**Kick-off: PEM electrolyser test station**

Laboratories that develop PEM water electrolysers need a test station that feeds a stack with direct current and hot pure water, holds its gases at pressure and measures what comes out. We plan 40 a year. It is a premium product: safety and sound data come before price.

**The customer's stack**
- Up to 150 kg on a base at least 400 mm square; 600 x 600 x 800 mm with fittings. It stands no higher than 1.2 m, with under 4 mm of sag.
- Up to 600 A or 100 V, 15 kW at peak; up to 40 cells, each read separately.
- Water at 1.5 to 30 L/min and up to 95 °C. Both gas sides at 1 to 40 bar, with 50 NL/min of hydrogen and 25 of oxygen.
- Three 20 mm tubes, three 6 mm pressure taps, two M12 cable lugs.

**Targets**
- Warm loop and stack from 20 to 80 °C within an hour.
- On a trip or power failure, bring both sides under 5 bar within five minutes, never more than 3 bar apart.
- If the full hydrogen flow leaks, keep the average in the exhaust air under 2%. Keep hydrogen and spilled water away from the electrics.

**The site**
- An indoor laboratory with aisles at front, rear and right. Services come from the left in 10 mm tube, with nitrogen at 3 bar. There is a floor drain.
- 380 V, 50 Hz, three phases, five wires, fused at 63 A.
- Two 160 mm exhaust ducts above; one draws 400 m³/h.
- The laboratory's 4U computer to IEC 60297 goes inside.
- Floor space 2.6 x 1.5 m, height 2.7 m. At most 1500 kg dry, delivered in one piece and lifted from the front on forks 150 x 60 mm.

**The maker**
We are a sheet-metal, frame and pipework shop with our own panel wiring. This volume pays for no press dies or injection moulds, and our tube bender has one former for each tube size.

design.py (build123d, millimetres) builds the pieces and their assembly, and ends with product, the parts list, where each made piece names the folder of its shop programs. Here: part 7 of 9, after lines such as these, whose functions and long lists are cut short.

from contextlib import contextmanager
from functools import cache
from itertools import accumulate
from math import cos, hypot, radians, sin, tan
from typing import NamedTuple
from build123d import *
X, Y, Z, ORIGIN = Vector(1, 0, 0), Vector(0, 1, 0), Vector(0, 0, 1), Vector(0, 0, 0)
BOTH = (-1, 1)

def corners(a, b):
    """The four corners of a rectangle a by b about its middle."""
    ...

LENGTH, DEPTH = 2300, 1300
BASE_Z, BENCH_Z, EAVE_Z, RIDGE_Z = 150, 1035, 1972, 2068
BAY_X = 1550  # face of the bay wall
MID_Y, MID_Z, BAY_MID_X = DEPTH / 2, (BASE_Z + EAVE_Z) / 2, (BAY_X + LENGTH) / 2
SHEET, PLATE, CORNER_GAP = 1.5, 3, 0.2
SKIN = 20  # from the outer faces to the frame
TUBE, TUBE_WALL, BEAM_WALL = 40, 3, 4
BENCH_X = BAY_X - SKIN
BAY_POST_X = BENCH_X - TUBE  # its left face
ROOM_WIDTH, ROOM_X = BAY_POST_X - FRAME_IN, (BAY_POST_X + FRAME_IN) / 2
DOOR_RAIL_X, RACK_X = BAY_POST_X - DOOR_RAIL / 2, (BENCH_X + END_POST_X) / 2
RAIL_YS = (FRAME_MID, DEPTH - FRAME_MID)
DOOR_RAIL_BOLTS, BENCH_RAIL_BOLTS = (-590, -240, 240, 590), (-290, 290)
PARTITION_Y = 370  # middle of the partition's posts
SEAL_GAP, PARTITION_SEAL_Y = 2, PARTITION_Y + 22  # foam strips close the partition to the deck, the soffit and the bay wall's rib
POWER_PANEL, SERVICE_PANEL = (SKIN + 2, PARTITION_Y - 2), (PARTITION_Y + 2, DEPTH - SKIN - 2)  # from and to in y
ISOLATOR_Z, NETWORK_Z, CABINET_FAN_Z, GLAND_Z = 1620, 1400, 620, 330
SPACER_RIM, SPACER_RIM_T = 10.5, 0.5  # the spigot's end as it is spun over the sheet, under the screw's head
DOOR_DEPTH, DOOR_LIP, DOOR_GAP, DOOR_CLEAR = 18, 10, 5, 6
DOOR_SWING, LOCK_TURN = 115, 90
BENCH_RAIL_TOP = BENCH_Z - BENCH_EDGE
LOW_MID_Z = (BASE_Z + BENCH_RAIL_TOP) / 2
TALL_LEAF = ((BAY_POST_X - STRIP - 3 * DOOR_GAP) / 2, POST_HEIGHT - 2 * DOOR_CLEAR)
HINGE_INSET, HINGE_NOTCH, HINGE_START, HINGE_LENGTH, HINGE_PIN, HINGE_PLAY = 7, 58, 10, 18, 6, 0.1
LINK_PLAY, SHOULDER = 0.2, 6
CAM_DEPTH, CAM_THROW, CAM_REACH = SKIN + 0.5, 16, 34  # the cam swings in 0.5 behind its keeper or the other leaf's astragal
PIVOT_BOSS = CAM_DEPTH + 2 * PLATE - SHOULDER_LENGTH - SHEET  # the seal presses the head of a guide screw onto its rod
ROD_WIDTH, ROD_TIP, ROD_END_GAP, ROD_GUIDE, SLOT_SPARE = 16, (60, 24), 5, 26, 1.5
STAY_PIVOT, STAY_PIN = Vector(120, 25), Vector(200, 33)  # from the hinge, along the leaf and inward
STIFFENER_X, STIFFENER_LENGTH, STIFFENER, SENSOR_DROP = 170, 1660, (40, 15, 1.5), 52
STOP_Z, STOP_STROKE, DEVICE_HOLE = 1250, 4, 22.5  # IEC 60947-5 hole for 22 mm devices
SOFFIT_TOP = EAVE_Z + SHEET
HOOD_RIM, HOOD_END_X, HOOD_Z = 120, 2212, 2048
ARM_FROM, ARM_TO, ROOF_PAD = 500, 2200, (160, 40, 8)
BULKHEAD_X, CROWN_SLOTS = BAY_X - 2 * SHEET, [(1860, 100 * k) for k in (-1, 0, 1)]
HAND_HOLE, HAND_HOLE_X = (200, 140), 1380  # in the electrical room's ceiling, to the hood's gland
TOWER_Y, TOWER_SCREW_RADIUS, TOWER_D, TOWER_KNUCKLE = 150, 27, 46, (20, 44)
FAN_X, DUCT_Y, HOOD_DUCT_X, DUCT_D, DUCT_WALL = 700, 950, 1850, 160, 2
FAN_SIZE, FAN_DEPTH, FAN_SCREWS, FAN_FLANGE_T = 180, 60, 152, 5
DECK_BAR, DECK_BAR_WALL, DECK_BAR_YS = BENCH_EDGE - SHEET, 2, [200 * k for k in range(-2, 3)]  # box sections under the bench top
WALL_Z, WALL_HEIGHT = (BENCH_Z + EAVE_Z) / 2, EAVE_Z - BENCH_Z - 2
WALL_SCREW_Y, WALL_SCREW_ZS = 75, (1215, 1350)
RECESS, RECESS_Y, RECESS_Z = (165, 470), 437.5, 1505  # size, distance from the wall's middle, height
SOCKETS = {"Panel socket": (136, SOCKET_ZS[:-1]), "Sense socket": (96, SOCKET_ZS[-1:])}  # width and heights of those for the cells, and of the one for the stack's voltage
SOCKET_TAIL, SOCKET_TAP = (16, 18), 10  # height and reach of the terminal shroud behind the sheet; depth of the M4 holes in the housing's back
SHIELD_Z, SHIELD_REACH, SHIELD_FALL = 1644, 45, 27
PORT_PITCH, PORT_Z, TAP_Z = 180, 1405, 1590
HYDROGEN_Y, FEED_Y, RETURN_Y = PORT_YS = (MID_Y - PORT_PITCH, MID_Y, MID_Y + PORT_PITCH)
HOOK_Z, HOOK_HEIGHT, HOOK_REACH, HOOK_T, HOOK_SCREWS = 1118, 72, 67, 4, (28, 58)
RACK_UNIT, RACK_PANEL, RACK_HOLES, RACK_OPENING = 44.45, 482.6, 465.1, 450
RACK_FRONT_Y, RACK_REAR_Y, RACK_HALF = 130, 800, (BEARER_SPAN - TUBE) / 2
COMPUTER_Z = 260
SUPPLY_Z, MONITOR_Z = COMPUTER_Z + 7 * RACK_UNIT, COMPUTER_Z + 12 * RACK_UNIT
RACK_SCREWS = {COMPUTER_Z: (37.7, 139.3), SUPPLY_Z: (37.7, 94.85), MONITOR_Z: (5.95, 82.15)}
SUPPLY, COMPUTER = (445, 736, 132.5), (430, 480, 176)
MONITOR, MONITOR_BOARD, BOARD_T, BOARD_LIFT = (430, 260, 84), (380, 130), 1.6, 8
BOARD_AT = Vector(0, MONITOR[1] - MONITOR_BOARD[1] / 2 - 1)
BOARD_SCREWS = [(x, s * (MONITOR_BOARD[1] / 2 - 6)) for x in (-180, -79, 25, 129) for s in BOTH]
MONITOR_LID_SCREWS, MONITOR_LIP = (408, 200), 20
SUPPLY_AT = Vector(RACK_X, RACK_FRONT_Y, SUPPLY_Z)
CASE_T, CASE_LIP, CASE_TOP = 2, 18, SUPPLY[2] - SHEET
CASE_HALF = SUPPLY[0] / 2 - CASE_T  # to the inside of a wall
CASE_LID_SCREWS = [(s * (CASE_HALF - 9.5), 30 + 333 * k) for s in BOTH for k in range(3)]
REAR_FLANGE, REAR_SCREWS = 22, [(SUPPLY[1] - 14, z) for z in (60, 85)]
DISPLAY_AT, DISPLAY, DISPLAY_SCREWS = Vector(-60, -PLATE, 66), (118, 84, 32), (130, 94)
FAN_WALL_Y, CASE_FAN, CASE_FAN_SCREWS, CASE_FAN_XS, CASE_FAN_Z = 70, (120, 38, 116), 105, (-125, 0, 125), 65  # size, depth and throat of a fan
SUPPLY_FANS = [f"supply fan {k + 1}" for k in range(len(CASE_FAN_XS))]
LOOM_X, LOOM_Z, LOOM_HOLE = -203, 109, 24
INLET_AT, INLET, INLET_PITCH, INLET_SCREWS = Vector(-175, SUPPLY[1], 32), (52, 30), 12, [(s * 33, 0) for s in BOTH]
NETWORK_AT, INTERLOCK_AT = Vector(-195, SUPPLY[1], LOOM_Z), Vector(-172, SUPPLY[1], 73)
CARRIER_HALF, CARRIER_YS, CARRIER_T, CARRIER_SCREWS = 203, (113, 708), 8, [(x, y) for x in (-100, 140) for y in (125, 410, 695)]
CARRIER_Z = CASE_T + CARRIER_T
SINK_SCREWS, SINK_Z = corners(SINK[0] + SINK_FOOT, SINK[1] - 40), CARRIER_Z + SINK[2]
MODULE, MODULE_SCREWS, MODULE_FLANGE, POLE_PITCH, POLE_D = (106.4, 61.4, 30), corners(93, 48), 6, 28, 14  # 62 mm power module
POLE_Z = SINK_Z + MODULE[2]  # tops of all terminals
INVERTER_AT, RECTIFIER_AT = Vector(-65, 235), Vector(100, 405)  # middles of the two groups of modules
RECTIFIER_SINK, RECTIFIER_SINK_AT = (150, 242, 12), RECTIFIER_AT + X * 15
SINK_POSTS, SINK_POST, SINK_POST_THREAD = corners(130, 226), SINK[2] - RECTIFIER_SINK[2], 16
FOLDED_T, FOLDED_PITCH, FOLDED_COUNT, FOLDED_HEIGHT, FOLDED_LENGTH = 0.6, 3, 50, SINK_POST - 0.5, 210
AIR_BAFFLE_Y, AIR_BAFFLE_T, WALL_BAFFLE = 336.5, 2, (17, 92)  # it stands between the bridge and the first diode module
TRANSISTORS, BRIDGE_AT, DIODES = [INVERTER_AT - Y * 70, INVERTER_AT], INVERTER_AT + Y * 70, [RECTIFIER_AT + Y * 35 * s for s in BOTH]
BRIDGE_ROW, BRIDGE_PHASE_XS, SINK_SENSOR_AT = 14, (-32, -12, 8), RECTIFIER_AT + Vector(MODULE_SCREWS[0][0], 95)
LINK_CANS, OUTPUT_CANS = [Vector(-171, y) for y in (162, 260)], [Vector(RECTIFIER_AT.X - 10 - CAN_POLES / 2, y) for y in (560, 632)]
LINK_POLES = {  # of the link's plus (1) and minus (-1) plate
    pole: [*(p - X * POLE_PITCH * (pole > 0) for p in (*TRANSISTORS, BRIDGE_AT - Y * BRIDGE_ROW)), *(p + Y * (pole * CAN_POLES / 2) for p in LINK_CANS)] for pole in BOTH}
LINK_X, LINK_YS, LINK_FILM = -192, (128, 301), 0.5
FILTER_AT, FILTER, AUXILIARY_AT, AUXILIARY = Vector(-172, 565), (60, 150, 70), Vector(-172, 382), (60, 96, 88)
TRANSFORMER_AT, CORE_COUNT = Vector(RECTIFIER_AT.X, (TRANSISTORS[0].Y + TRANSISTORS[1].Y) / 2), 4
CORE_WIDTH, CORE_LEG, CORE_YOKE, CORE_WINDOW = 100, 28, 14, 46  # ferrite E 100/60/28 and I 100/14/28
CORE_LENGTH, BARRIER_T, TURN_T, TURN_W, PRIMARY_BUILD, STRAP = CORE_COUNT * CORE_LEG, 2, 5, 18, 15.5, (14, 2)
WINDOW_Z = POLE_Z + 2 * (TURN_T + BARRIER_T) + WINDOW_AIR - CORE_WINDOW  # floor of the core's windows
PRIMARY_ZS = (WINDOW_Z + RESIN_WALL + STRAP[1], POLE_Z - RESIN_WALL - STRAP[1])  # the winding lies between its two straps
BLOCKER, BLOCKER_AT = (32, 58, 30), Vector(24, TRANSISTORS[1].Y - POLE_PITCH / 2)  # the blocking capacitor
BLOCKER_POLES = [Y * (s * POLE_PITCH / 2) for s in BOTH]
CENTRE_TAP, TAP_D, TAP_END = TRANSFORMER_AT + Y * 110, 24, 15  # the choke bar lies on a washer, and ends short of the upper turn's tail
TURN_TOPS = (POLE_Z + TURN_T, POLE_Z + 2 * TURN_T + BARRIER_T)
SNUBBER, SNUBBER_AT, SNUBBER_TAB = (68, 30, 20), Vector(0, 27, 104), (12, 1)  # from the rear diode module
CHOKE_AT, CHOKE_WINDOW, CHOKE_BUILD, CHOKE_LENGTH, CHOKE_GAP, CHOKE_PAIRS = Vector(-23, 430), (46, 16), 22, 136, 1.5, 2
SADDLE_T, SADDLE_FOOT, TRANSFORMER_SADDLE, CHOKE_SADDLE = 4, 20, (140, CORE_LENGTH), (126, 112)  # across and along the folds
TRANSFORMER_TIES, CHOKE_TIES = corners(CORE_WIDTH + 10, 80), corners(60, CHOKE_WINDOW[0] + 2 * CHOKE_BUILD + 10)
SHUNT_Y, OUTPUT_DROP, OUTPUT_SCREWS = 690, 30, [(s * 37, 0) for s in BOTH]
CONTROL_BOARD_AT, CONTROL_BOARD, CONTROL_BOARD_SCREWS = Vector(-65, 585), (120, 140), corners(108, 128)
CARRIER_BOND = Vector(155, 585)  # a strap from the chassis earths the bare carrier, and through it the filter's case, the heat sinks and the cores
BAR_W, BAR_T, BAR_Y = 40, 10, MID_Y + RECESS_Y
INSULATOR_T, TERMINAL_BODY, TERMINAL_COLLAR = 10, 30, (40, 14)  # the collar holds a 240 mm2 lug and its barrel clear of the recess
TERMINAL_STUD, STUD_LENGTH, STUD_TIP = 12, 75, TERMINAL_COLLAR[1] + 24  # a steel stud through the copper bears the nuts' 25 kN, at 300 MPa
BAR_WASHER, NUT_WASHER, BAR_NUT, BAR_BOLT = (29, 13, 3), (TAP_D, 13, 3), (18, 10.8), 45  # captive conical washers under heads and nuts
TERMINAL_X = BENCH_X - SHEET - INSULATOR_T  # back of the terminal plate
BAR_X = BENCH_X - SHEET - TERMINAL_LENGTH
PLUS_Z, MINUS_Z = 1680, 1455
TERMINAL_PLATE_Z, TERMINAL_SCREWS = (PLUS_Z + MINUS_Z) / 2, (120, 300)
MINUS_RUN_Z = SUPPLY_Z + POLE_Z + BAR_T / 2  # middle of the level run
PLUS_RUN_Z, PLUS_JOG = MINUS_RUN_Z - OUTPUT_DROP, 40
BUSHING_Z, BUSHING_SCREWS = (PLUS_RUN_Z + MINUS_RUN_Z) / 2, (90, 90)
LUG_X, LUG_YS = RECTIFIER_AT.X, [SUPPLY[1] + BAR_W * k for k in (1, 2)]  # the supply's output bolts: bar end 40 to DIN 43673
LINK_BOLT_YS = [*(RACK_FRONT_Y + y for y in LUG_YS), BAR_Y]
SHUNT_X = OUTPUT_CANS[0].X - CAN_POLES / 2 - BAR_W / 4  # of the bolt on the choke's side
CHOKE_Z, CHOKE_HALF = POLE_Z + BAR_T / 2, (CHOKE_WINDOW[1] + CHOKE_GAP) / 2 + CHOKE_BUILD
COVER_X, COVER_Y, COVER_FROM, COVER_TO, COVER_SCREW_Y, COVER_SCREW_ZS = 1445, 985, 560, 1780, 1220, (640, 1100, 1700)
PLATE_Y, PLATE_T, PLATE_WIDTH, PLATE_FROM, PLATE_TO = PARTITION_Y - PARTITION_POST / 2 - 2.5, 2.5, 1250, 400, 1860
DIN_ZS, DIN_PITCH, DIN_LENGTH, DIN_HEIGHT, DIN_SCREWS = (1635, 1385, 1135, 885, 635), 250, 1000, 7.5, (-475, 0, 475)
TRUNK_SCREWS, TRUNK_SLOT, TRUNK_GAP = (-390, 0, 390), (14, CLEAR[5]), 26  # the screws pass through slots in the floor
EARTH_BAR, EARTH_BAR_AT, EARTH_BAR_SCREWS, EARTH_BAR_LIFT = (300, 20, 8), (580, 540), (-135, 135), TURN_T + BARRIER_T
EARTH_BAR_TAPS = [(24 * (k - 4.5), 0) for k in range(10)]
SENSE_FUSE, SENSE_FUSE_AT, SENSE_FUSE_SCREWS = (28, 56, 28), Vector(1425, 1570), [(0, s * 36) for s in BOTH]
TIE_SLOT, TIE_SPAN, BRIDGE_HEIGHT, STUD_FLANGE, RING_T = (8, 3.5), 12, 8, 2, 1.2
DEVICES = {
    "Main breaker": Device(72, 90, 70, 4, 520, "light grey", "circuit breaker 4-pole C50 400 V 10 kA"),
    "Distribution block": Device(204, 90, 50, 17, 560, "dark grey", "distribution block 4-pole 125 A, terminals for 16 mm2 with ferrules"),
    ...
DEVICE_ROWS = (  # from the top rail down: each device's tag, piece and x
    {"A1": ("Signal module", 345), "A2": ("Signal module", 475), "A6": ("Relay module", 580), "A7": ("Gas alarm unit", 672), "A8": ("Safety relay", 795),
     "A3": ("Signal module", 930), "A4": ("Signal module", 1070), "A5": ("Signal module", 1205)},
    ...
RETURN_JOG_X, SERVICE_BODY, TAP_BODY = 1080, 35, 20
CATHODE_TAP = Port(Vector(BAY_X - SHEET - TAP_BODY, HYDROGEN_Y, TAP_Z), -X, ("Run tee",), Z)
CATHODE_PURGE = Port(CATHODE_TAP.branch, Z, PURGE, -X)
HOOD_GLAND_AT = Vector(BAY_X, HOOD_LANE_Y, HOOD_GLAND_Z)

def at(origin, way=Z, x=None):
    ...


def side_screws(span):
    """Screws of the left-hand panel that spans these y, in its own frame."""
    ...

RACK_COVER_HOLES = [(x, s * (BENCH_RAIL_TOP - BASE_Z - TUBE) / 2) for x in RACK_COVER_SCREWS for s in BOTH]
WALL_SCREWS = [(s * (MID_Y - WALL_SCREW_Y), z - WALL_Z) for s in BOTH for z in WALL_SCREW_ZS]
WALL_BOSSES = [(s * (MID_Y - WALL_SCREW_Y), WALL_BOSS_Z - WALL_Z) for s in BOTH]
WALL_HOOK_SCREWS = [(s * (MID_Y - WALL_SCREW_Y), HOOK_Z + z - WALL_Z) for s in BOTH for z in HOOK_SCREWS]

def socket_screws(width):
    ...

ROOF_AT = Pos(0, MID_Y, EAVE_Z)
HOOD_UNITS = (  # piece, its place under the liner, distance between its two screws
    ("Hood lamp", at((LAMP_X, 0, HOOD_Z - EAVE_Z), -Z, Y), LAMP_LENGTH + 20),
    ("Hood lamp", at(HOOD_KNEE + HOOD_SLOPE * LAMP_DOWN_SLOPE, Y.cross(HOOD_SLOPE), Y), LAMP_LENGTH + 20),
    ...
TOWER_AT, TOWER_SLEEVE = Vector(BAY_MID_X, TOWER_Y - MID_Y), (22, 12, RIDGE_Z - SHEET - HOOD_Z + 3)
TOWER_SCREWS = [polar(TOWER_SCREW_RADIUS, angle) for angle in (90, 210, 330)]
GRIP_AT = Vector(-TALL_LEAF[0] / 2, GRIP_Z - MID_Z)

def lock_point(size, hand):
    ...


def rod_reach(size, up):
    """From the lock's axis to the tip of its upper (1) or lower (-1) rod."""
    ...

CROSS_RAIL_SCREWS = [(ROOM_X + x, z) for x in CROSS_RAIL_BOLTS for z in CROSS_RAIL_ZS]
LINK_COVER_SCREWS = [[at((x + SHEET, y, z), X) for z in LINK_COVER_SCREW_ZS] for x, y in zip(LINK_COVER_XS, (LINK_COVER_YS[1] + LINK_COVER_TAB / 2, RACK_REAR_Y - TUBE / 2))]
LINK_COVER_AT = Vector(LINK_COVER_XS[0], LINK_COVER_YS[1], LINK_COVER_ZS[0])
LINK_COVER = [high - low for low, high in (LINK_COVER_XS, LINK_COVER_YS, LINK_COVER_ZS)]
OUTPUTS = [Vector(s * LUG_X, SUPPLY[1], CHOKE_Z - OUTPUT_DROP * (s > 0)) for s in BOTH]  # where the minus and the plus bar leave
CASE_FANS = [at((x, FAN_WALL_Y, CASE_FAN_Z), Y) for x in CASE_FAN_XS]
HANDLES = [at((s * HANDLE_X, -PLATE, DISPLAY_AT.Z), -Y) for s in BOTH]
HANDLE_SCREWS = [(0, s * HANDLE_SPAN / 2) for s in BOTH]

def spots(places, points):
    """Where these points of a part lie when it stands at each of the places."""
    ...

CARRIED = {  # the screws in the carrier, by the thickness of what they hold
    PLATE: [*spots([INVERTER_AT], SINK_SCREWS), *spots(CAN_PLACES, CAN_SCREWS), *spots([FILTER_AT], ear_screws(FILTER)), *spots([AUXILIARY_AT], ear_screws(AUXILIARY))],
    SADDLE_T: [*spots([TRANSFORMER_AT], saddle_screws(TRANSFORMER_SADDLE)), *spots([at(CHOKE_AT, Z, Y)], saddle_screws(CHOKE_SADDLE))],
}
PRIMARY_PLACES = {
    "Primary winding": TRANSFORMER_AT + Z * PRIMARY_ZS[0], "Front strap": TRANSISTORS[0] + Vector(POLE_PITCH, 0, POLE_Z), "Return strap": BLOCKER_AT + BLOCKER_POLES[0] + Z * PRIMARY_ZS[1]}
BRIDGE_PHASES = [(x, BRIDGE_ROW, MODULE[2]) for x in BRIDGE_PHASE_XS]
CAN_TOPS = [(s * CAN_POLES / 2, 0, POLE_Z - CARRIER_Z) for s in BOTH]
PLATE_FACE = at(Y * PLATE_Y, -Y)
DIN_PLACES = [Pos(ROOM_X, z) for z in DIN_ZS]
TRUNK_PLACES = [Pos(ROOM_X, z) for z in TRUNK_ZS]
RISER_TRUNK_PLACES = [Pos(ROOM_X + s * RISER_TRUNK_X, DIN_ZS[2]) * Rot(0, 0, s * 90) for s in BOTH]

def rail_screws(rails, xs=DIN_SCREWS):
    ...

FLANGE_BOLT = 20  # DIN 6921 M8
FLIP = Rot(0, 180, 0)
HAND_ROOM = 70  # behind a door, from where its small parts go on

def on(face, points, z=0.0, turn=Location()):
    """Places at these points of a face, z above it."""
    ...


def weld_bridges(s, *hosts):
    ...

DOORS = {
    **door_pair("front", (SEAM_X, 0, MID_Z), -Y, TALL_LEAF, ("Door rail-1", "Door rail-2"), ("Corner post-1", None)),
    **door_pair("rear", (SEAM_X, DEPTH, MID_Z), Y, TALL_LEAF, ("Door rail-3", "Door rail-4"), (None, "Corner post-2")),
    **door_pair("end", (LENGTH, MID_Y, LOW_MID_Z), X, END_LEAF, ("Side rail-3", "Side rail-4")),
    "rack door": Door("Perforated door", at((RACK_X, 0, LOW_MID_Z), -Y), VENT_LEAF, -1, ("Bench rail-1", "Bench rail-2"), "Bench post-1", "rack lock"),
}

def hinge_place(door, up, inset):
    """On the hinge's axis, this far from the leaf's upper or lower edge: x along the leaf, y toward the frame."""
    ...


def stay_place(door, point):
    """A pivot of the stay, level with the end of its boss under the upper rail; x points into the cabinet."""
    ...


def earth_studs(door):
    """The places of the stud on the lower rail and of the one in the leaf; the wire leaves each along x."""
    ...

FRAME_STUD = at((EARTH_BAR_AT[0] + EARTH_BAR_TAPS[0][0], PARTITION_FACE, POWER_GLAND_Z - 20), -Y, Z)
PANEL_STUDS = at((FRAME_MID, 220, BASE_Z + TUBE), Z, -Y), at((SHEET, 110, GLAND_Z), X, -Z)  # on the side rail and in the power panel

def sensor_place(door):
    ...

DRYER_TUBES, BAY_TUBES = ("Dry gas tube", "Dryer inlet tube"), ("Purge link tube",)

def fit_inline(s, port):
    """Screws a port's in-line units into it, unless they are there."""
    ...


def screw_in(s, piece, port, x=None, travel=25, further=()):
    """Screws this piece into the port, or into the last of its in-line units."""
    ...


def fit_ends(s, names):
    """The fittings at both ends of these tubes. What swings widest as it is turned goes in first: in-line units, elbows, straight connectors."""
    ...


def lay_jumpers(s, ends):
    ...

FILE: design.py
def build_bay(s):
    bolts = [(RACK_X + x, y) for x in BENCH_RAIL_BOLTS for y in RAIL_YS]
    with s.group("bench", Z * 100):
        bench = s.put("Bench top", ((BENCH_X + LENGTH) / 2, MID_Y, BENCH_Z))
        s.put_all("Bench boss", on(Location(), bolts, BENCH_RAIL_TOP), -50, weld=bench)
        s.put_all("Deck bar", [Pos(BAY_MID_X, MID_Y + y, BENCH_RAIL_TOP + DECK_BAR / 2) for y in DECK_BAR_YS], -50, weld=bench)
    s.flange_bolts(on(Location(), bolts, BENCH_RAIL_TOP - TUBE_WALL, FLIP), TUBE + FLANGE_BOLT)

    face = at((BAY_X, MID_Y, WALL_Z), X)
    studs = [(RECESS_Y, z - WALL_Z) for z in (PLUS_Z, MINUS_Z)]
    ports, taps = ([(y - MID_Y, z - WALL_Z) for y in PORT_YS] for z in (PORT_Z, TAP_Z))
    with s.group("bay wall", X * 900):
        wall = s.put("Bay wall", face)
        s.put_all("Panel spacer", on(face, WALL_SCREWS, -SKIN), -40, stake=wall)
        s.put_all("Wall boss", on(face, WALL_BOSSES, -SKIN), -40, weld=wall)
        s.put("Wall rib", (BAY_X - SHEET, PARTITION_Y, WALL_Z), -X * 40, weld=wall)
        recesses = [s.put(piece, face * Pos(side * RECESS_Y, RECESS_Z - WALL_Z, -SKIN - SHEET) * FLIP, -X * 50, weld=wall) for side, piece in zip(BOTH, ("Socket recess", "Terminal recess"))]
        s.put("Drip shield", (BENCH_X, MID_Y - RECESS_Y, SHIELD_Z), X * 50, weld=recesses[0])
        s.put_all("Clinch nut M5", on(face, WALL_HOOK_SCREWS, -SHEET, FLIP), 30, press=wall)
        for y in (WALL_SCREW_Y, DEPTH - WALL_SCREW_Y):
            s.put("Cable hook", (BAY_X, y, HOOK_Z), X * 50)
        s.screws("ISO7380", 5, 10, on(face, WALL_HOOK_SCREWS, HOOK_T))
        for piece, (width, heights) in SOCKETS.items():
            for socket in on(face, [(-RECESS_Y, z - WALL_Z) for z in heights], -SKIN):
                pair = [s.copy(f"{piece} insert", socket), s.copy(piece, socket)]
                s.step(pair, X * (SOCKET_TAIL[1] + 2))
                s.joins.append([*pair, "press"])
                s.screws("ISO7380", 4, 8, on(socket, socket_screws(width), -SHEET, FLIP))
        plate = face * Pos(RECESS_Y, TERMINAL_PLATE_Z - WALL_Z, TERMINAL_X - BAY_X)
        s.put("Terminal plate", plate, -X * 50)
        s.screws("ISO7380", 5, 10, on(plate, corners(*TERMINAL_SCREWS), INSULATOR_T + SHEET))
        s.put_all("Tap bulkhead", on(face, taps, -SHEET), -50)
        s.put_all("Tap locknut", on(face, taps), 40)
        s.put_all("Tap nut", on(face, taps, 15 - SHEET), 30)
        with s.group("cathode purge", -X * 30):
            for port in (CATHODE_TAP, CATHODE_PURGE):
                fit_inline(s, port)
        screw_in(s, "Pressure transmitter", CATHODE_TAP)
        s.put_all("Pressure transmitter", on(face, taps[1:], -SHEET - TAP_BODY, FLIP), 30)
    s.screws("ISO7380", 6, 25, on(face, WALL_SCREWS, SPACER_RIM_T))
    s.screws("ISO4762", 6, 12, on(face, WALL_BOSSES, -SKIN - TUBE_WALL, FLIP), -X * TUBE)
    s.put_all("Port locknut", on(face, ports), 50)
    s.put_all("Port adapter", on(face, ports, 24 - SHEET), 30)
    poles = s.put_all("DC terminal", on(face, studs, -SKIN - SHEET), 70)
    s.put_all("Terminal stud", on(face, studs, STUD_TIP - SKIN - SHEET), STUD_LENGTH)
    s.put_all("Bar nut", on(face, studs, TERMINAL_COLLAR[1] - SKIN - SHEET), 40)
    for pole, place in zip(poles, on(face, studs, -SKIN - SHEET)):
        s.put("Terminal boot", place, X * 50, press=pole)
    lay_jumpers(s, fit_ends(s, BAY_TUBES))


def bolt_lap(s, x, y, z, way):
    """An M12 bolt through two bars that meet at z, with its nut toward way."""
    lap = Vector(x, y, z)
    s.put_all("Bar bolt", [at(lap - way * BAR_T, -way)], BAR_BOLT)
    s.put_all("Bar nut", [at(lap + way * BAR_T, way)], 30)


SUPPLY_FRAME = Pos(SUPPLY_AT)


def stage(points, z, turn=Location()):
    """Places at these points of the supply's plan, at this height."""
    return on(SUPPLY_FRAME, points, z, turn)


def build_transformer(s, its_saddle):
    def put(piece, z, turn=Location(), **joins):
        return s.put(piece, stage([TRANSFORMER_AT], z, turn)[0], Z * 80, **joins)

    def cores(piece, z, turn=Location()):
        for place in stage([TRANSFORMER_AT + Y * CORE_LEG * (k - (CORE_COUNT - 1) / 2) for k in range(CORE_COUNT)], z, turn):
            yield s.put(piece, place, Z * 80)

    outputs, top_z = [p + X * POLE_PITCH for p in TRANSISTORS], WINDOW_Z + CORE_WINDOW + CORE_YOKE
    legs = list(cores("Ferrite E", WINDOW_Z - CORE_YOKE))
    tube = put("Winding tube", WINDOW_Z)
    capacitor_screws = stage(spots([BLOCKER_AT], BLOCKER_POLES), PRIMARY_ZS[1] + STRAP[1])
    with s.group("primary", Z * 80):
        winding = put("Primary winding", PRIMARY_ZS[0])
        straps = [s.put(piece, SUPPLY_AT + PRIMARY_PLACES[piece], Z * 60 * up, solder=winding) for piece, up in zip(("Front strap", "Return strap"), BOTH)]
        s.put("Primary casting", stage([TRANSFORMER_AT], WINDOW_Z)[0], overmould=[winding, *straps], glue=tube)
        s.order[-1]["in_place"] = "poured"
        s.put_all("Blocking capacitor", stage([BLOCKER_AT], PRIMARY_ZS[1]), -30)
        s.screws("ISO4762", 6, 12, capacitor_screws[:1])
    s.put_all("Rear strap", stage(outputs[1:], POLE_Z), 30)
    s.screws("ISO4762", 6, 12, stage(outputs, POLE_Z + STRAP[1]) + capacitor_screws[1:])
    put("Secondary turn", POLE_Z)
    put("Winding barrier", TURN_TOPS[0])
    s.put_all("Tap washer", stage([CENTRE_TAP], TURN_TOPS[0]), 30)
    s.put_all("Copper spacer", stage(spots(DIODES, [X * POLE_PITCH]), POLE_Z), 30)
    put("Winding barrier", TURN_TOPS[1], glue=put("Secondary turn", TURN_TOPS[1], FLIP))
    screw_anodes(s, DIODES[0])
    for leg, yoke in zip(legs, list(cores("Ferrite I", top_z, FLIP))):
        s.joins += [[yoke, leg, "glue"], [leg, its_saddle, "glue"]]
    put("Transformer clamp", top_z)
    s.screws("ISO4762", 5, 90, stage(spots([TRANSFORMER_AT], TRANSFORMER_TIES), top_z + SADDLE_T))


def screw_anodes(s, module, tab=0):
    for side, length, z in zip(BOTH, (16, 20), TURN_TOPS):
        s.screws("ISO4762", 6, length, stage([module + X * side * POLE_PITCH], z + tab))

def bolt_down(s, points, top_z, grip):
    """M12 bolts from above, into nuts that are held under the holes."""
    s.put_all("Bar nut", stage(points, top_z - grip, FLIP), 2, Y * 2, X * 90)
    s.put_all("Bar bolt", stage(points, top_z), BAR_BOLT + 5)


def build_output(s, choke_saddle):
    choke, quarter = SUPPLY_FRAME * Pos(CHOKE_AT + Z * CHOKE_Z), Rot(0, 0, 90)
    pairs = on(choke, [(0, CHOKE_LENGTH * ((k + 0.5) / CHOKE_PAIRS - 0.5)) for k in range(CHOKE_PAIRS)])
    lower = [s.put("Choke core", pair * FLIP * Pos(0, 0, CHOKE_GAP / 2), Z * 80, glue=choke_saddle) for pair in pairs]
    shims = [s.put("Gap shim", choke * Pos(side * (CHOKE_WINDOW[0] + CHOKE_BUILD) / 2, 0, -CHOKE_GAP / 2), Z * 30, glue=lower) for side in BOTH]
    s.put_all("Tap washer", stage([CENTRE_TAP], TURN_TOPS[1]), 30)
    s.put("Choke bar", SUPPLY_FRAME, Z * 80)
    tap_top = TURN_TOPS[1] + BARRIER_T + BAR_T
    bolt_down(s, [CENTRE_TAP], tap_top, tap_top - POLE_Z)
    for pair in pairs:
        s.put("Choke core", pair * Pos(0, 0, CHOKE_GAP / 2), Z * 80, glue=shims)
    s.put("Choke clamp", choke * Pos(0, 0, CHOKE_HALF) * quarter, Z * 30)
    s.screws("ISO4762", 5, 70, on(choke * quarter, CHOKE_TIES, CHOKE_HALF + SADDLE_T))
    s.put("Shunt", stage([(-LUG_X, SHUNT_Y)], POLE_Z)[0], Y * 80)
    bolt_down(s, [(SHUNT_X, SHUNT_Y)], POLE_Z + BAR_T, 2 * BAR_T)
    s.put_all("Shunt bar", stage([(-LUG_X, (SHUNT_Y + LUG_YS[-1]) / 2)], POLE_Z), 30)
    bolt_down(s, [(-LUG_X, SHUNT_Y)], POLE_Z + BAR_T, 2 * BAR_T)
    s.put("Cathode bar", SUPPLY_FRAME, Z * 80)
    *poles, sensed = spots(OUTPUT_CANS, [p[:2] for p in CAN_TOPS])
    s.screws("ISO4762", 6, 20, stage([*DIODES, *poles, sensed + Z * RING_T], POLE_Z + BAR_T))
    s.put_all("Diode snubber", stage(DIODES[1:], 0), 50)
    screw_anodes(s, DIODES[1], SNUBBER_TAB[1])


def build_power_stage(s):
    with s.group("power stage", Z * 150):
        s.put("Power carrier", SUPPLY_AT + Z * CASE_T)
        for piece, point in (("Inverter sink", INVERTER_AT), ("Mains filter", FILTER_AT), ("Auxiliary supply", AUXILIARY_AT)):
            s.put_all(piece, stage([point], CARRIER_Z), 100)
        posts, base = spots([RECTIFIER_SINK_AT], SINK_POSTS), SUPPLY_AT + RECTIFIER_SINK_AT + Z * (CARRIER_Z + SINK_POST)
        s.put_all("Sink post", stage(posts, CARRIER_Z), 100)
        with s.group("rectifier sink", Z * 100):
            sink = s.put("Rectifier sink", base)
            s.put("Rectifier fins", base - Vector((FOLDED_COUNT - 1) * FOLDED_PITCH / 2, FOLDED_LENGTH / 2, FOLDED_HEIGHT), -Z * 30, glue=sink)
        s.screws("ISO4762", 5, 25, stage(posts, SINK_Z))
        s.put_all("Link capacitor", stage(LINK_CANS, CARRIER_Z, Rot(0, 0, 90)), 100)
        s.put_all("Output capacitor", stage(OUTPUT_CANS, CARRIER_Z), 100)
        saddles = s.put_all("Transformer saddle", stage([TRANSFORMER_AT], CARRIER_Z), 100) + s.put_all("Choke saddle", stage([CHOKE_AT], CARRIER_Z, Rot(0, 0, 90)), 100)
        s.screws("ISO7380", 5, 10, stage(CARRIED[PLATE], CARRIER_Z + PLATE))
        s.screws("ISO7380", 5, 10, stage(CARRIED[SADDLE_T], CARRIER_Z + SADDLE_T))
        for piece, points in (("Transistor module", TRANSISTORS), ("Bridge module", [BRIDGE_AT]), ("Diode module", DIODES), ("Sink sensor", [SINK_SENSOR_AT])):
            s.put_all(piece, stage(points, SINK_Z), 60)  # on heat paste
        s.screws("ISO4762", 6, 16, stage(spots([*TRANSISTORS, BRIDGE_AT, *DIODES], MODULE_SCREWS), SINK_Z + MODULE_FLANGE))
        posts = spots([CONTROL_BOARD_AT], CONTROL_BOARD_SCREWS)
        s.put_all("Board spacer", stage(posts, CARRIER_Z), 100)
        s.put_all("Control board", stage([CONTROL_BOARD_AT], CARRIER_Z + BOARD_LIFT), 100)
        s.screws("ISO7380", 3, 6, stage(posts, CARRIER_Z + BOARD_LIFT + BOARD_T))
        s.put_all("Link washer", stage(LINK_POLES[1], POLE_Z), 30)
        for piece, lift in (("Link minus plate", 0), ("Link film", SHEET), ("Link plus plate", SHEET + LINK_FILM)):
            s.put(piece, SUPPLY_AT + Z * (POLE_Z + lift), Z * 30)
        s.screws("ISO4762", 6, 12, [*stage(LINK_POLES[-1], POLE_Z + SHEET), *stage(LINK_POLES[1], POLE_Z + 2 * SHEET + LINK_FILM), *stage(spots([BRIDGE_AT], BRIDGE_PHASES), SINK_Z + RING_T)])
        build_transformer(s, saddles[0])
        build_output(s, saddles[1])
        s.put("Air baffle", SUPPLY_FRAME * at(Y * (AIR_BAFFLE_Y + AIR_BAFFLE_T), -Y), Z * 130, glue=sink)  # on beads of silicone


CASE_STUD = SUPPLY_FRAME * at((-CASE_HALF, 675, 85), X, -Z)
BOND_STUDS = SUPPLY_FRAME * at((CASE_HALF, 630, LOOM_Z), -X, Y), SUPPLY_FRAME * at((115, SUPPLY[1] - CASE_T, LOOM_Z), -Y, X)  # from the chassis to the back
CARRIER_STUD, CARRIER_LUG = SUPPLY_FRAME * at((CASE_HALF, CARRIER_BOND.Y, 85), -X, -Z), SUPPLY_FRAME * Pos(CARRIER_BOND + Z * CARRIER_Z)


def build_supply_case(s):
    chassis = s.put("Supply chassis", SUPPLY_FRAME)
    fans, display = [SUPPLY_FRAME * place for place in CASE_FANS], SUPPLY_FRAME * at(DISPLAY_AT, -Y)
    fan_screws, handles = corners(CASE_FAN_SCREWS, CASE_FAN_SCREWS), [SUPPLY_FRAME * place for place in HANDLES]
    s.put("Fan wall", SUPPLY_FRAME, -Y * 100, weld=chassis)
    weld_bridges(s, "Supply chassis")
    for side in BOTH:
        s.put("Wall baffle", SUPPLY_FRAME * at((side * (CASE_HALF - WALL_BAFFLE[0] / 2), AIR_BAFFLE_Y, CASE_T + WALL_BAFFLE[1] / 2), Y), X * -side * 30, Z * 150, weld=chassis)
    s.put("Earth stud", CASE_STUD, X * 30, weld=chassis)
    s.put_all("Earth stud", [BOND_STUDS[0], CARRIER_STUD], 30, weld=chassis)
    s.put("Supply front", SUPPLY_FRAME, -Y * 50, weld=chassis)
    for side in BOTH:
        s.put_all("Clinch nut M4", stage([p for p in CASE_LID_SCREWS if p[0] * side > 0], CASE_TOP - CASE_T, FLIP), 5, X * -side * 40, Z * 50, press=chassis)
    s.put("Case grommet", SUPPLY_FRAME * at((LOOM_X, FAN_WALL_Y, LOOM_Z), -Y), Y * 20, X * 40)
    s.put_all("Rack handle", handles, 30)
    for side, handle in zip(BOTH, handles):
        s.screws("ISO7380", 5, 10, on(handle, HANDLE_SCREWS, -PLATE, FLIP), X * -side * 30, Z * 150)
    s.put_all("Touch display", [display], 50)
    s.screws("ISO7380", 4, 8, on(display, corners(*DISPLAY_SCREWS), PLATE))
    for name, fan in zip(SUPPLY_FANS, fans):
        s.unit(name, "Case fan housing", "Case fan impeller", fan, Z * 150, "hinge", Y, {"rated": 0.03, "peak": 0.06, "speed": 24000})
        s.screws("ISO4762", 4, 45, on(fan, fan_screws, CASE_FAN[1]))


def build_supply(s):
    inlet, network, interlock, *outputs = (SUPPLY_FRAME * at(p, Y) for p in (INLET_AT, NETWORK_AT, INTERLOCK_AT, *OUTPUTS))
    sides = [[SUPPLY_FRAME * at((side * CASE_HALF, y, z), X * side) for y, z in REAR_SCREWS] for side in BOTH]
    behind = Pos(0, 0, -CASE_T) * FLIP
    with s.group("DC supply", -Y * 1000):
        build_supply_case(s)
        build_power_stage(s)
        s.screws("ISO7380", 5, 10, stage(CARRIER_SCREWS, 0, FLIP))
        with s.group("supply back", Y * 150):
            back = s.put("Supply back", SUPPLY_FRAME)
            s.put("Earth stud", BOND_STUDS[1], -Y * 30, weld=back)
            s.put_all("Clinch nut M4", [place * behind for place in on(inlet, INLET_SCREWS)], 10, press=back)
            s.put_all("Mains inlet", [inlet], 40)
            s.screws("ISO7380", 4, 8, on(inlet, INLET_SCREWS, PLATE))
            for piece, place in (("Network socket", network), ("Interlock socket", interlock)):
                s.put_all(piece, [place], 40)
                s.put_all("Service locknut", [place * behind], 40)
            s.put_all("Output bushing", [place * behind for place in outputs], 40)
            s.screws("ISO7380", 5, 10, [screw for place in outputs for screw in on(place, OUTPUT_SCREWS)])
        for places in sides:
            s.screws("ISO10642", 3, 8, [place * Pos(0, 0, CASE_T) for place in places])
        for stud in (CASE_STUD, CARRIER_STUD, *BOND_STUDS):
            s.put_all("Nut M6", on(stud, [ORIGIN], STUD_FLANGE + RING_T), 25)
        s.screws("ISO7380", 6, 8, on(CARRIER_LUG, [ORIGIN], RING_T))
        s.put_all("Supply lid", stage([Y * SUPPLY[1] / 2], CASE_TOP), 50)
        s.put_all("Earthing screw", stage(CASE_LID_SCREWS, SUPPLY[2]), 15)


def build_rack(s):
    s.put("Computer", (RACK_X, RACK_FRONT_Y, COMPUTER_Z), -Y * 700)
    build_supply(s)
    place = Pos(RACK_X, RACK_FRONT_Y, MONITOR_Z)
    board, lid = place * Pos(BOARD_AT), place * Pos(0, MONITOR[1] / 2, MONITOR[2])
    with s.group("cell monitor", -Y * 500):
        chassis = s.put("Monitor chassis", place)
        s.put("Monitor front", place, -Y * 30, weld=chassis)
        s.put_all("Clinch nut M4", on(lid, corners(*MONITOR_LID_SCREWS), -SHEET, FLIP), 10, press=chassis)
        s.put_all("Standoff", on(board, BOARD_SCREWS), -20, press=chassis)
        s.put("Monitor board", board * Pos(0, 0, BOARD_LIFT), Z * 100)
        s.screws("ISO7380", 3, 6, on(board, BOARD_SCREWS, BOARD_LIFT + BOARD_T))
        s.put("Monitor lid", place, Z * 100)
        s.screws("ISO7380", 4, 8, on(lid, corners(*MONITOR_LID_SCREWS), SHEET))
    s.screws("ISO7380", 6, 8, [at((RACK_X + side * RACK_HOLES / 2, RACK_FRONT_Y - PLATE, z + up), -Y) for side in BOTH for z, ups in RACK_SCREWS.items() for up in ups])

    bushing = at((BENCH_X + SHEET, BAR_Y, BUSHING_Z), X)
    s.put("Bar bushing", bushing, X * 30)
    s.screws("ISO7380", 5, 10, on(bushing, corners(*BUSHING_SCREWS), -SHEET, FLIP), -X * 100)
    for piece, z, run_z, x, way in (("Minus bar", MINUS_Z, MINUS_RUN_Z, RACK_X - LUG_X, Z), ("Plus bar", PLUS_Z, PLUS_RUN_Z, RACK_X + LUG_X, -Z)):
        s.put(piece, (BAR_X, BAR_Y, z), -X * (x + BAR_W - BAY_POST_X))
        back = at((BAR_X - BAR_T, BAR_Y, z), -X)
        nuts = s.put_all("Bar nut", [back], 30)
        s.put("Nut cap", back, -X * 30, press=nuts)
        middle = Vector(x, (LINK_BOLT_YS[0] + BAR_Y) / 2, run_z) + way * BAR_T
        if piece == "Plus bar":
            with s.group("plus link", way * 50):
                s.put("Current transducer", middle, Y * 150, clamp=s.put("Link bar", middle - Z * (BAR_T / 2)))
        else:
            s.put("Link bar", middle - Z * (BAR_T / 2), way * 50)
        for y in LINK_BOLT_YS:
            bolt_lap(s, x, y, run_z + way.Z * BAR_T / 2, way)
    with s.group("bar cover", -X * 100):
        cover = s.put("Bar cover", (COVER_X, COVER_Y, COVER_FROM))
        for z, way in ((COVER_FROM - SHEET, -Z), (COVER_TO, Z)):
            s.put("Bar cover cap", (COVER_X, COVER_Y, z), way * 30, weld=cover)
    s.screws("ISO7380", 5, 10, [at((BAY_POST_X - SHEET, COVER_SCREW_Y, z), -X) for z in COVER_SCREW_ZS])


EARTH_BAR_FACE = PLATE_FACE * Pos(*EARTH_BAR_AT, EARTH_BAR_LIFT + EARTH_BAR[2])


def build_switchgear(s):
    with s.group("mounting plate", -Y * 500):
        s.put("Mounting plate", PLATE_FACE)
        rails = s.put_all("DIN rail", [PLATE_FACE * place for place in DIN_PLACES], 30)
        s.screws("ISO7380", 5, 10, on(PLATE_FACE, rail_screws(DIN_PLACES), 1))
        for rail, z, row in zip(rails, DIN_ZS, DEVICE_ROWS):
            for piece, x in row.values():
                s.put(piece, PLATE_FACE * Pos(x, z), X * (ROOM_X + DIN_LENGTH / 2 + DEVICES[piece].width - x), clamp=rail)
        s.put_all("Wiring duct", [PLATE_FACE * place for place in TRUNK_PLACES], 200)
        s.put_all("Riser duct", [PLATE_FACE * place for place in RISER_TRUNK_PLACES], 200)
        s.screws("ISO7380", 5, 10, on(PLATE_FACE, rail_screws(TRUNK_PLACES + RISER_TRUNK_PLACES, TRUNK_SCREWS), 2))
        ends = [(x, 0) for x in EARTH_BAR_SCREWS]
        s.put_all("Copper spacer", on(PLATE_FACE * Pos(EARTH_BAR_AT), ends), 50)
        s.put("Earth bar", EARTH_BAR_FACE * Pos(0, 0, -EARTH_BAR[2]), -Y * 50)
        s.screws("ISO7380", 6, 25, on(EARTH_BAR_FACE, ends))
        s.put_all("Nut M6", on(PLATE_FACE * Pos(EARTH_BAR_AT), ends, -PLATE_T, FLIP), 20)
    s.flange_bolts(on(PLATE_FACE, CROSS_RAIL_SCREWS))
    s.put("Sense fuse", PLATE_FACE * Pos(SENSE_FUSE_AT), -Y * 400)
    s.screws("ISO7380", 4, 8, on(PLATE_FACE * Pos(SENSE_FUSE_AT), SENSE_FUSE_SCREWS, PLATE))


def close_ducts(s):
    """Once the wires lie in them."""
    s.screws("ISO4762", 6, 12, on(EARTH_BAR_FACE, EARTH_BAR_TAPS, RING_T))
    s.put_all("Nut M6", on(FRAME_STUD, [ORIGIN], STUD_FLANGE + RING_T), 20)
    for k, place in enumerate(TRUNK_PLACES):
        s.put("Wiring duct cover", PLATE_FACE * place, -Y * 150, clamp=f"Wiring duct-{k + 1}")
    for k, place in enumerate(RISER_TRUNK_PLACES):
        s.put("Riser duct cover", PLATE_FACE * place, -Y * 150, clamp=f"Riser duct-{k + 1}")


FAN_DRIVE = {"rated": 0.08, "peak": 0.15, "speed": 16800}


def build_roof(s):
    fan, tower = Pos(FAN_X, DUCT_Y, EAVE_Z), Pos(BAY_MID_X, TOWER_Y, RIDGE_Z)
    s.put("Partition seal", (ROOM_X, PARTITION_SEAL_Y, EAVE_Z - SEAL_GAP), Z * 30, glue="Partition-1")
    with s.group("roof", Z * 200):
        soffit, arms = s.put("Soffit", ROOF_AT), []
        for y in RAIL_YS:
            arms.append(s.beam("Hood arm", Pos((ARM_FROM + ARM_TO) / 2, y, SOFFIT_TOP + TUBE / 2), -Z, Z * 60, weld=soffit))
            s.put("Arm cap", at((ARM_TO, y, SOFFIT_TOP + TUBE / 2), X), Z * 60, weld=arms[-1])
        s.put_all("Roof pad", [Pos(DOOR_RAIL_X + DOOR_RAIL_BOLTS[0], y, SOFFIT_TOP) for y in RAIL_YS], 60, weld=soffit)
        flange = s.put("Fan flange", fan * Pos(0, 0, SHEET), Z * 60, weld=soffit)
        collar = s.put("Fan collar", fan * Pos(0, 0, SHEET + FAN_FLANGE_T), Z * 60, weld=flange)
        liner = s.put("Hood liner", ROOF_AT, Z * 150, weld=soffit)
        for side in BOTH:
            s.put("Hood cheek", ROOF_AT * Pos(0, side * (MID_Y - HOOD_RIM + SHEET / 2)), Z * 150, weld=[liner, soffit])
        for _, place, spread in HOOD_UNITS:
            s.put_all("Clinch nut M4", on(ROOF_AT * place, [(side * spread / 2, 0) for side in BOTH], -SHEET, FLIP), 60, press=liner)
        fascias = [s.put(piece, ROOF_AT, way * 50, weld=soffit) for piece, way in (("Front fascia", -Y), ("Rear fascia", Y))]
        bulkhead = s.put("Hood bulkhead", at((BULKHEAD_X, MID_Y, SOFFIT_TOP), X), Z * 150, weld=[soffit, liner, *arms, *fascias])  # seal welds all round
        with s.group("roof skin", Z * 200):
            skin = s.put("Roof skin", ROOF_AT, weld=[*fascias, soffit, collar, bulkhead])
            s.put("Hood collar", (HOOD_DUCT_X, DUCT_Y, RIDGE_Z), Z * 50, weld=skin)
            s.put_all("Clinch nut M4", on(tower, TOWER_SCREWS, -SHEET, FLIP), 120, press=skin)
        sleeve = tower * Pos(0, 0, -SHEET - TOWER_SLEEVE[2])
        s.put("Tower sleeve", sleeve, -Z * 50, weld=[skin, liner])
        weld_bridges(s, "Soffit", "Hood liner")
        s.put("Tower gland", sleeve * FLIP, -Z * 100)
        s.put("Six-hole gland", at(HOOD_GLAND_AT, X), X * 20, -Z * 100)
        s.put("Partition nut", at(HOOD_GLAND_AT - X * 2 * SHEET, -X), X * (HAND_HOLE_X - BULKHEAD_X), -Z * 100)
        for piece, place, spread in HOOD_UNITS:
            s.put_all(piece, [ROOF_AT * place], 100)
            s.screws("ISO7380", 4, 8, on(ROOF_AT * place, [(side * spread / 2, 0) for side in BOTH], 2))
    for y in RAIL_YS:
        s.flange_bolts([at((DOOR_RAIL_X + x, y, EAVE_Z - TUBE_WALL), -Z) for x in DOOR_RAIL_BOLTS], TUBE + FLANGE_BOLT)
    s.step([s.copy(piece, tower) for piece in ("Tower foot", "Tower cone", "Tower lens", "Tower cap")], Z * 100)
    s.screws("ISO7380", 4, 8, on(tower, TOWER_SCREWS, 4))
    s.unit("extraction fan", "Fan housing", "Fan impeller", fan * FLIP, -Z * 130, "hinge", Z, FAN_DRIVE)
    s.screws("ISO4762", 5, 70, on(fan * FLIP, corners(FAN_SCREWS, FAN_SCREWS), FAN_DEPTH))  # set with thread locker


def fit_covers(s):
    for piece, span in (("Power panel", POWER_PANEL), ("Service panel", SERVICE_PANEL)):
        face = at((0, sum(span) / 2, MID_Z), -X)
        with s.group(piece.lower(), -X * 200):
            panel = s.put(piece, face)
            s.put_all("Panel spacer", on(face, side_screws(span), -SKIN), -40, stake=panel)
            if span == POWER_PANEL:
                s.put("Earth stud", PANEL_STUDS[1], X * 30, weld=panel)
                isolator, network, fan, inlet = on(face, [(0, z - MID_Z) for z in (ISOLATOR_Z, NETWORK_Z, CABINET_FAN_Z, GLAND_Z)])
                s.unit("isolator", "Isolator plate", "Isolator handle", isolator, -X * 40, "hinge", X, range=[0, 90])
                s.put("Isolator body", isolator * Pos(0, 0, -SHEET), X * 40)
                s.put("Network socket", network, -X * 40)
                s.put("Service locknut", network * Pos(0, 0, -SHEET) * FLIP, X * 40)
                s.put("Mains gland", inlet, -X * 40)
                s.put("Gland nut", inlet * Pos(0, 0, -SHEET) * FLIP, X * 40)
                # It blows room air in, so that the electrical room stands above the wet room's pressure; the air leaves by the rack
                s.unit("cabinet fan", "Fan housing", "Fan impeller", fan * Pos(0, 0, -SHEET - FAN_DEPTH), X * 100, "hinge", X, FAN_DRIVE)
                s.screws("ISO4762", 5, 70, on(fan, corners(FAN_SCREWS, FAN_SCREWS)))
                s.put_all("Nut M5", on(fan, corners(FAN_SCREWS, FAN_SCREWS), -SHEET - FAN_DEPTH, FLIP), 40)
        s.screws("ISO7380", 6, 25, on(face, side_screws(span), SPACER_RIM_T))
    for stud in PANEL_STUDS:
        s.put_all("Nut M6", on(stud, [ORIGIN], STUD_FLANGE + RING_T), 25, X * HAND_ROOM)
    with s.group("link cover", X * 2, Y * 600):
        cover = s.put("Link cover", LINK_COVER_AT)
        s.put("Link cover floor", LINK_COVER_AT, -Z * 30, weld=cover)
        s.put("Link cover top", LINK_COVER_AT + Z * (LINK_COVER[2] - SHEET), Z * 30, weld=cover)
    for places in LINK_COVER_SCREWS:
        s.screws("ISO7380", 5, 10, places)
    face = at((RACK_X, DEPTH, LOW_MID_Z), Y)
    with s.group("rack cover", Y * 200):
        cover = s.put("Rack cover", face)
        s.put_all("Panel spacer", on(face, RACK_COVER_HOLES, -SKIN), -40, stake=cover)
    s.screws("ISO7380", 6, 25, on(face, RACK_COVER_HOLES, SPACER_RIM_T))


def rod_guides(door):
    """Where the pins that guide the lower and upper rod stand, from the lock."""
    return {up: (0, up * (rod_reach(door.size, up) - ROD_GUIDE)) for up in BOTH if door.hand > 0}


def fit_latch(s, name, door, lock):
    """The cam and rods behind a lock, which go on once the leaf hangs."""
    out, back, guides = Plane(door.place).z_dir, -CAM_DEPTH - PLATE, rod_guides(door)
    inside = out * -HAND_ROOM
    with s.moving(door.lock):
        s.put("Rod cam", lock * Pos(0, 0, -CAM_DEPTH) * Rot(0, 0, 0 if guides else 180), inside)
        s.screws("ISO7380", 6, 8, on(lock, [ORIGIN], back, FLIP), inside)  # set with thread locker
    for up, guide in guides.items():
        which = "upper" if up > 0 else "lower"
        body = f"{door.lock} {which} rod"
        pivot, pin = lock * Pos(0, up * CAM_THROW, back) * FLIP, lock * Pos(*guide, -SHEET - PIVOT_BOSS) * FLIP
        piece = f"{which.title()} lock rod" if door.size == TALL_LEAF else "Short lock rod"
        rod = s.put(piece, lock * Pos(0, up * CAM_THROW, back - PLATE) * Rot(0, 0, up * 90), inside, body=body)
        washer = s.put("Wave washer", pivot * Pos(0, 0, PLATE), inside, body=door.lock)  # it presses the rod onto the cam
        s.put("Shoulder screw", pivot, inside, body=door.lock)
        s.put("Shoulder screw", pin, inside, body=name)
        s.joint(body, "hinge", door.lock, pivot.position, out, holds_by=[washer, rod])
        s.loops.append({"between": [body, name], "type": "slot", "at": pin.position, "axis": out, "along": Z})


def build_leaf(s, name, door, lock):
    out, width = Plane(door.place).z_dir, door.size[0]
    with s.group(name, out * 100):
        skin = s.put(door.piece, door.place)
        knuckles = [s.put("Hinge knuckle", hinge_place(door, up, HINGE_START + 1.5 * HINGE_LENGTH + HINGE_PLAY), out * -40, weld=skin) for up in BOTH]
        s.put("Right stay bracket" if door.hand > 0 else "Left stay bracket", stay_place(door, STAY_PIVOT), out * -40, weld=[skin, knuckles[1]])
        s.put("Earth stud", earth_studs(door)[1], out * -40, weld=skin)
        weld_bridges(s, door.piece)
        if door.size == TALL_LEAF:
            s.put_all("Door stiffener", on(door.place, [(side * STIFFENER_X, 0) for side in BOTH], -SHEET - STIFFENER[1] / 2, FLIP), 40, weld=skin)  # short stitches
        if door.first:
            strip = door.place * Pos(width / 2, 0, -DOOR_DEPTH)
            s.put("Tall astragal" if door.size == TALL_LEAF else "End astragal", strip, out * -40, weld=skin)
        elif door.size == TALL_LEAF:
            wall = s.put("Grip wall", door.place * Pos(GRIP_AT), out * 40, weld=skin)
            s.put("Grip floor", door.place * Pos(GRIP_AT - Z * DOOR_DEPTH), out * -40, weld=[wall, skin])
        if guides := rod_guides(door):
            s.put_all("Pivot boss", on(lock, guides.values(), -SHEET - PIVOT_BOSS), -40, weld=skin)
        if door.lock:
            s.unit(door.lock, "Lock housing", "Lock insert", lock, out * 40, "hinge", out, range=[0, LOCK_TURN])
            s.put("Lock nut", lock * Pos(0, 0, -SHEET) * FLIP * Rot(0, 0, 30), out * -40)
        if name == "front left door":
            stop = door.place * Pos(0, STOP_Z - MID_Z)
            s.unit("emergency stop", "Stop collar", "Stop button", stop, out * 40, "slide", -out, range=[0, STOP_STROKE])
            s.put("Stop contact block", stop * Pos(0, 0, -SHEET), out * -40)


def hang_door(s, name, door):
    out, along = Plane(door.place).z_dir, Plane(door.place).x_dir * -door.hand
    inside, lock = out * -HAND_ROOM, door.place * Pos(lock_point(door.size, door.hand))
    after = {DOORS[door.first].lock: LOCK_TURN, door.first: DOOR_SWING} if door.first else {door.lock: LOCK_TURN}
    s.joint(name, "hinge", "frame", hinge_place(door, -1, HINGE_START).position, Z * door.hand, range=[0, DOOR_SWING], after=after, holds_by="hand")
    if door.first:
        seal = door.place * Pos((door.size[0] + DOOR_GAP) / 2, 0, -SKIN)
        s.put("Tall door seal" if door.size == TALL_LEAF else "End door seal", seal, out * 40, glue=door.rails)
    elif door.size == TALL_LEAF:
        s.put("Door sensor", sensor_place(door) * at((PLATE, 0, SENSOR_DROP), X), inside)
    with s.moving(name):
        build_leaf(s, name, door, lock)
        for up in BOTH:
            head_at = hinge_place(door, up, HINGE_START + 2 * HINGE_LENGTH + HINGE_PLAY).position
            s.put("Hinge pin", at(head_at, Z * -up), Z * -up * 90, along * 70, inside, press=s.nearest("Hinge knuckle", head_at)[0])
    for stud, body, lift in zip(earth_studs(door), ("frame", name), (TUBE + 5, 20)):
        s.put("Nut M6", stud * Pos(0, 0, STUD_FLANGE + RING_T), Plane(stud).z_dir * lift, inside, body=body)
    if door.lock:
        fit_latch(s, name, door, lock)
    stay, pivot, pin = f"{name} stay", stay_place(door, STAY_PIVOT), stay_place(door, STAY_PIN)
    link = s.put("Door stay", at(pivot.position - Z * LINK_PLAY, -Z, pin.position - pivot.position), inside, along * 30, body=stay)
    s.put("Shoulder screw", pivot, -Z * 10, inside, along * 30, body=name)
    stop = s.put("Shoulder screw", pin, -Z * 10, inside)
    s.joint(stay, "hinge", name, pivot.position, Z)
    s.loops.append({"between": [stay, "frame"], "type": "slot", "at": pin.position, "axis": Z, "along": (pin.position - pivot.position).normalized()})
    s.stops.append({"joint": name, "at": DOOR_SWING, "between": [link, stop]})

# Wiring

STANDS_OUT = {"M12 4": 40, "M8 4": 30, "fitting": 0, "JST XH 5": 3, "RJ45": 22, "C13": 45, "KK 4": 8, "pluggable 3.81 4": 10, "ring M6": 11, "ferrule": 5, "screw": 5, "spring": 2, "solder": 3, "lead": 3, "open": 0, None: 10}
CORE_COLOURS = ("brown", "white", "blue", "black", "grey", "pink", "red", "violet", "orange")
TWISTED = {2: 4.6, 3: 5, 4: 5.6}  # across so many wires of 0.75 mm2
NET_COLOURS = {"L1": "brown", "L2": "black", "L3": "grey", "N": "blue", "PE": "green-yellow", "+24V": "red", "V": "blue", "GND": "black"}


def colour(net):
    return NET_COLOURS.get(net.lstrip("0123456789"), "white")


def laid_length(points, radius):
    """Along these corners, each rounded."""
    legs = [b - a for a, b in zip(points, points[1:])]
    length = sum(leg.length for leg in legs)
    for a, b in zip(legs, legs[1:]):
        if (angle := radians(a.get_angle(b))) > 0.01:
            reach = min(radius * tan(angle / 2), a.length / 2, b.length / 2)
            length -= reach * (2 - angle / tan(angle / 2))
    return length
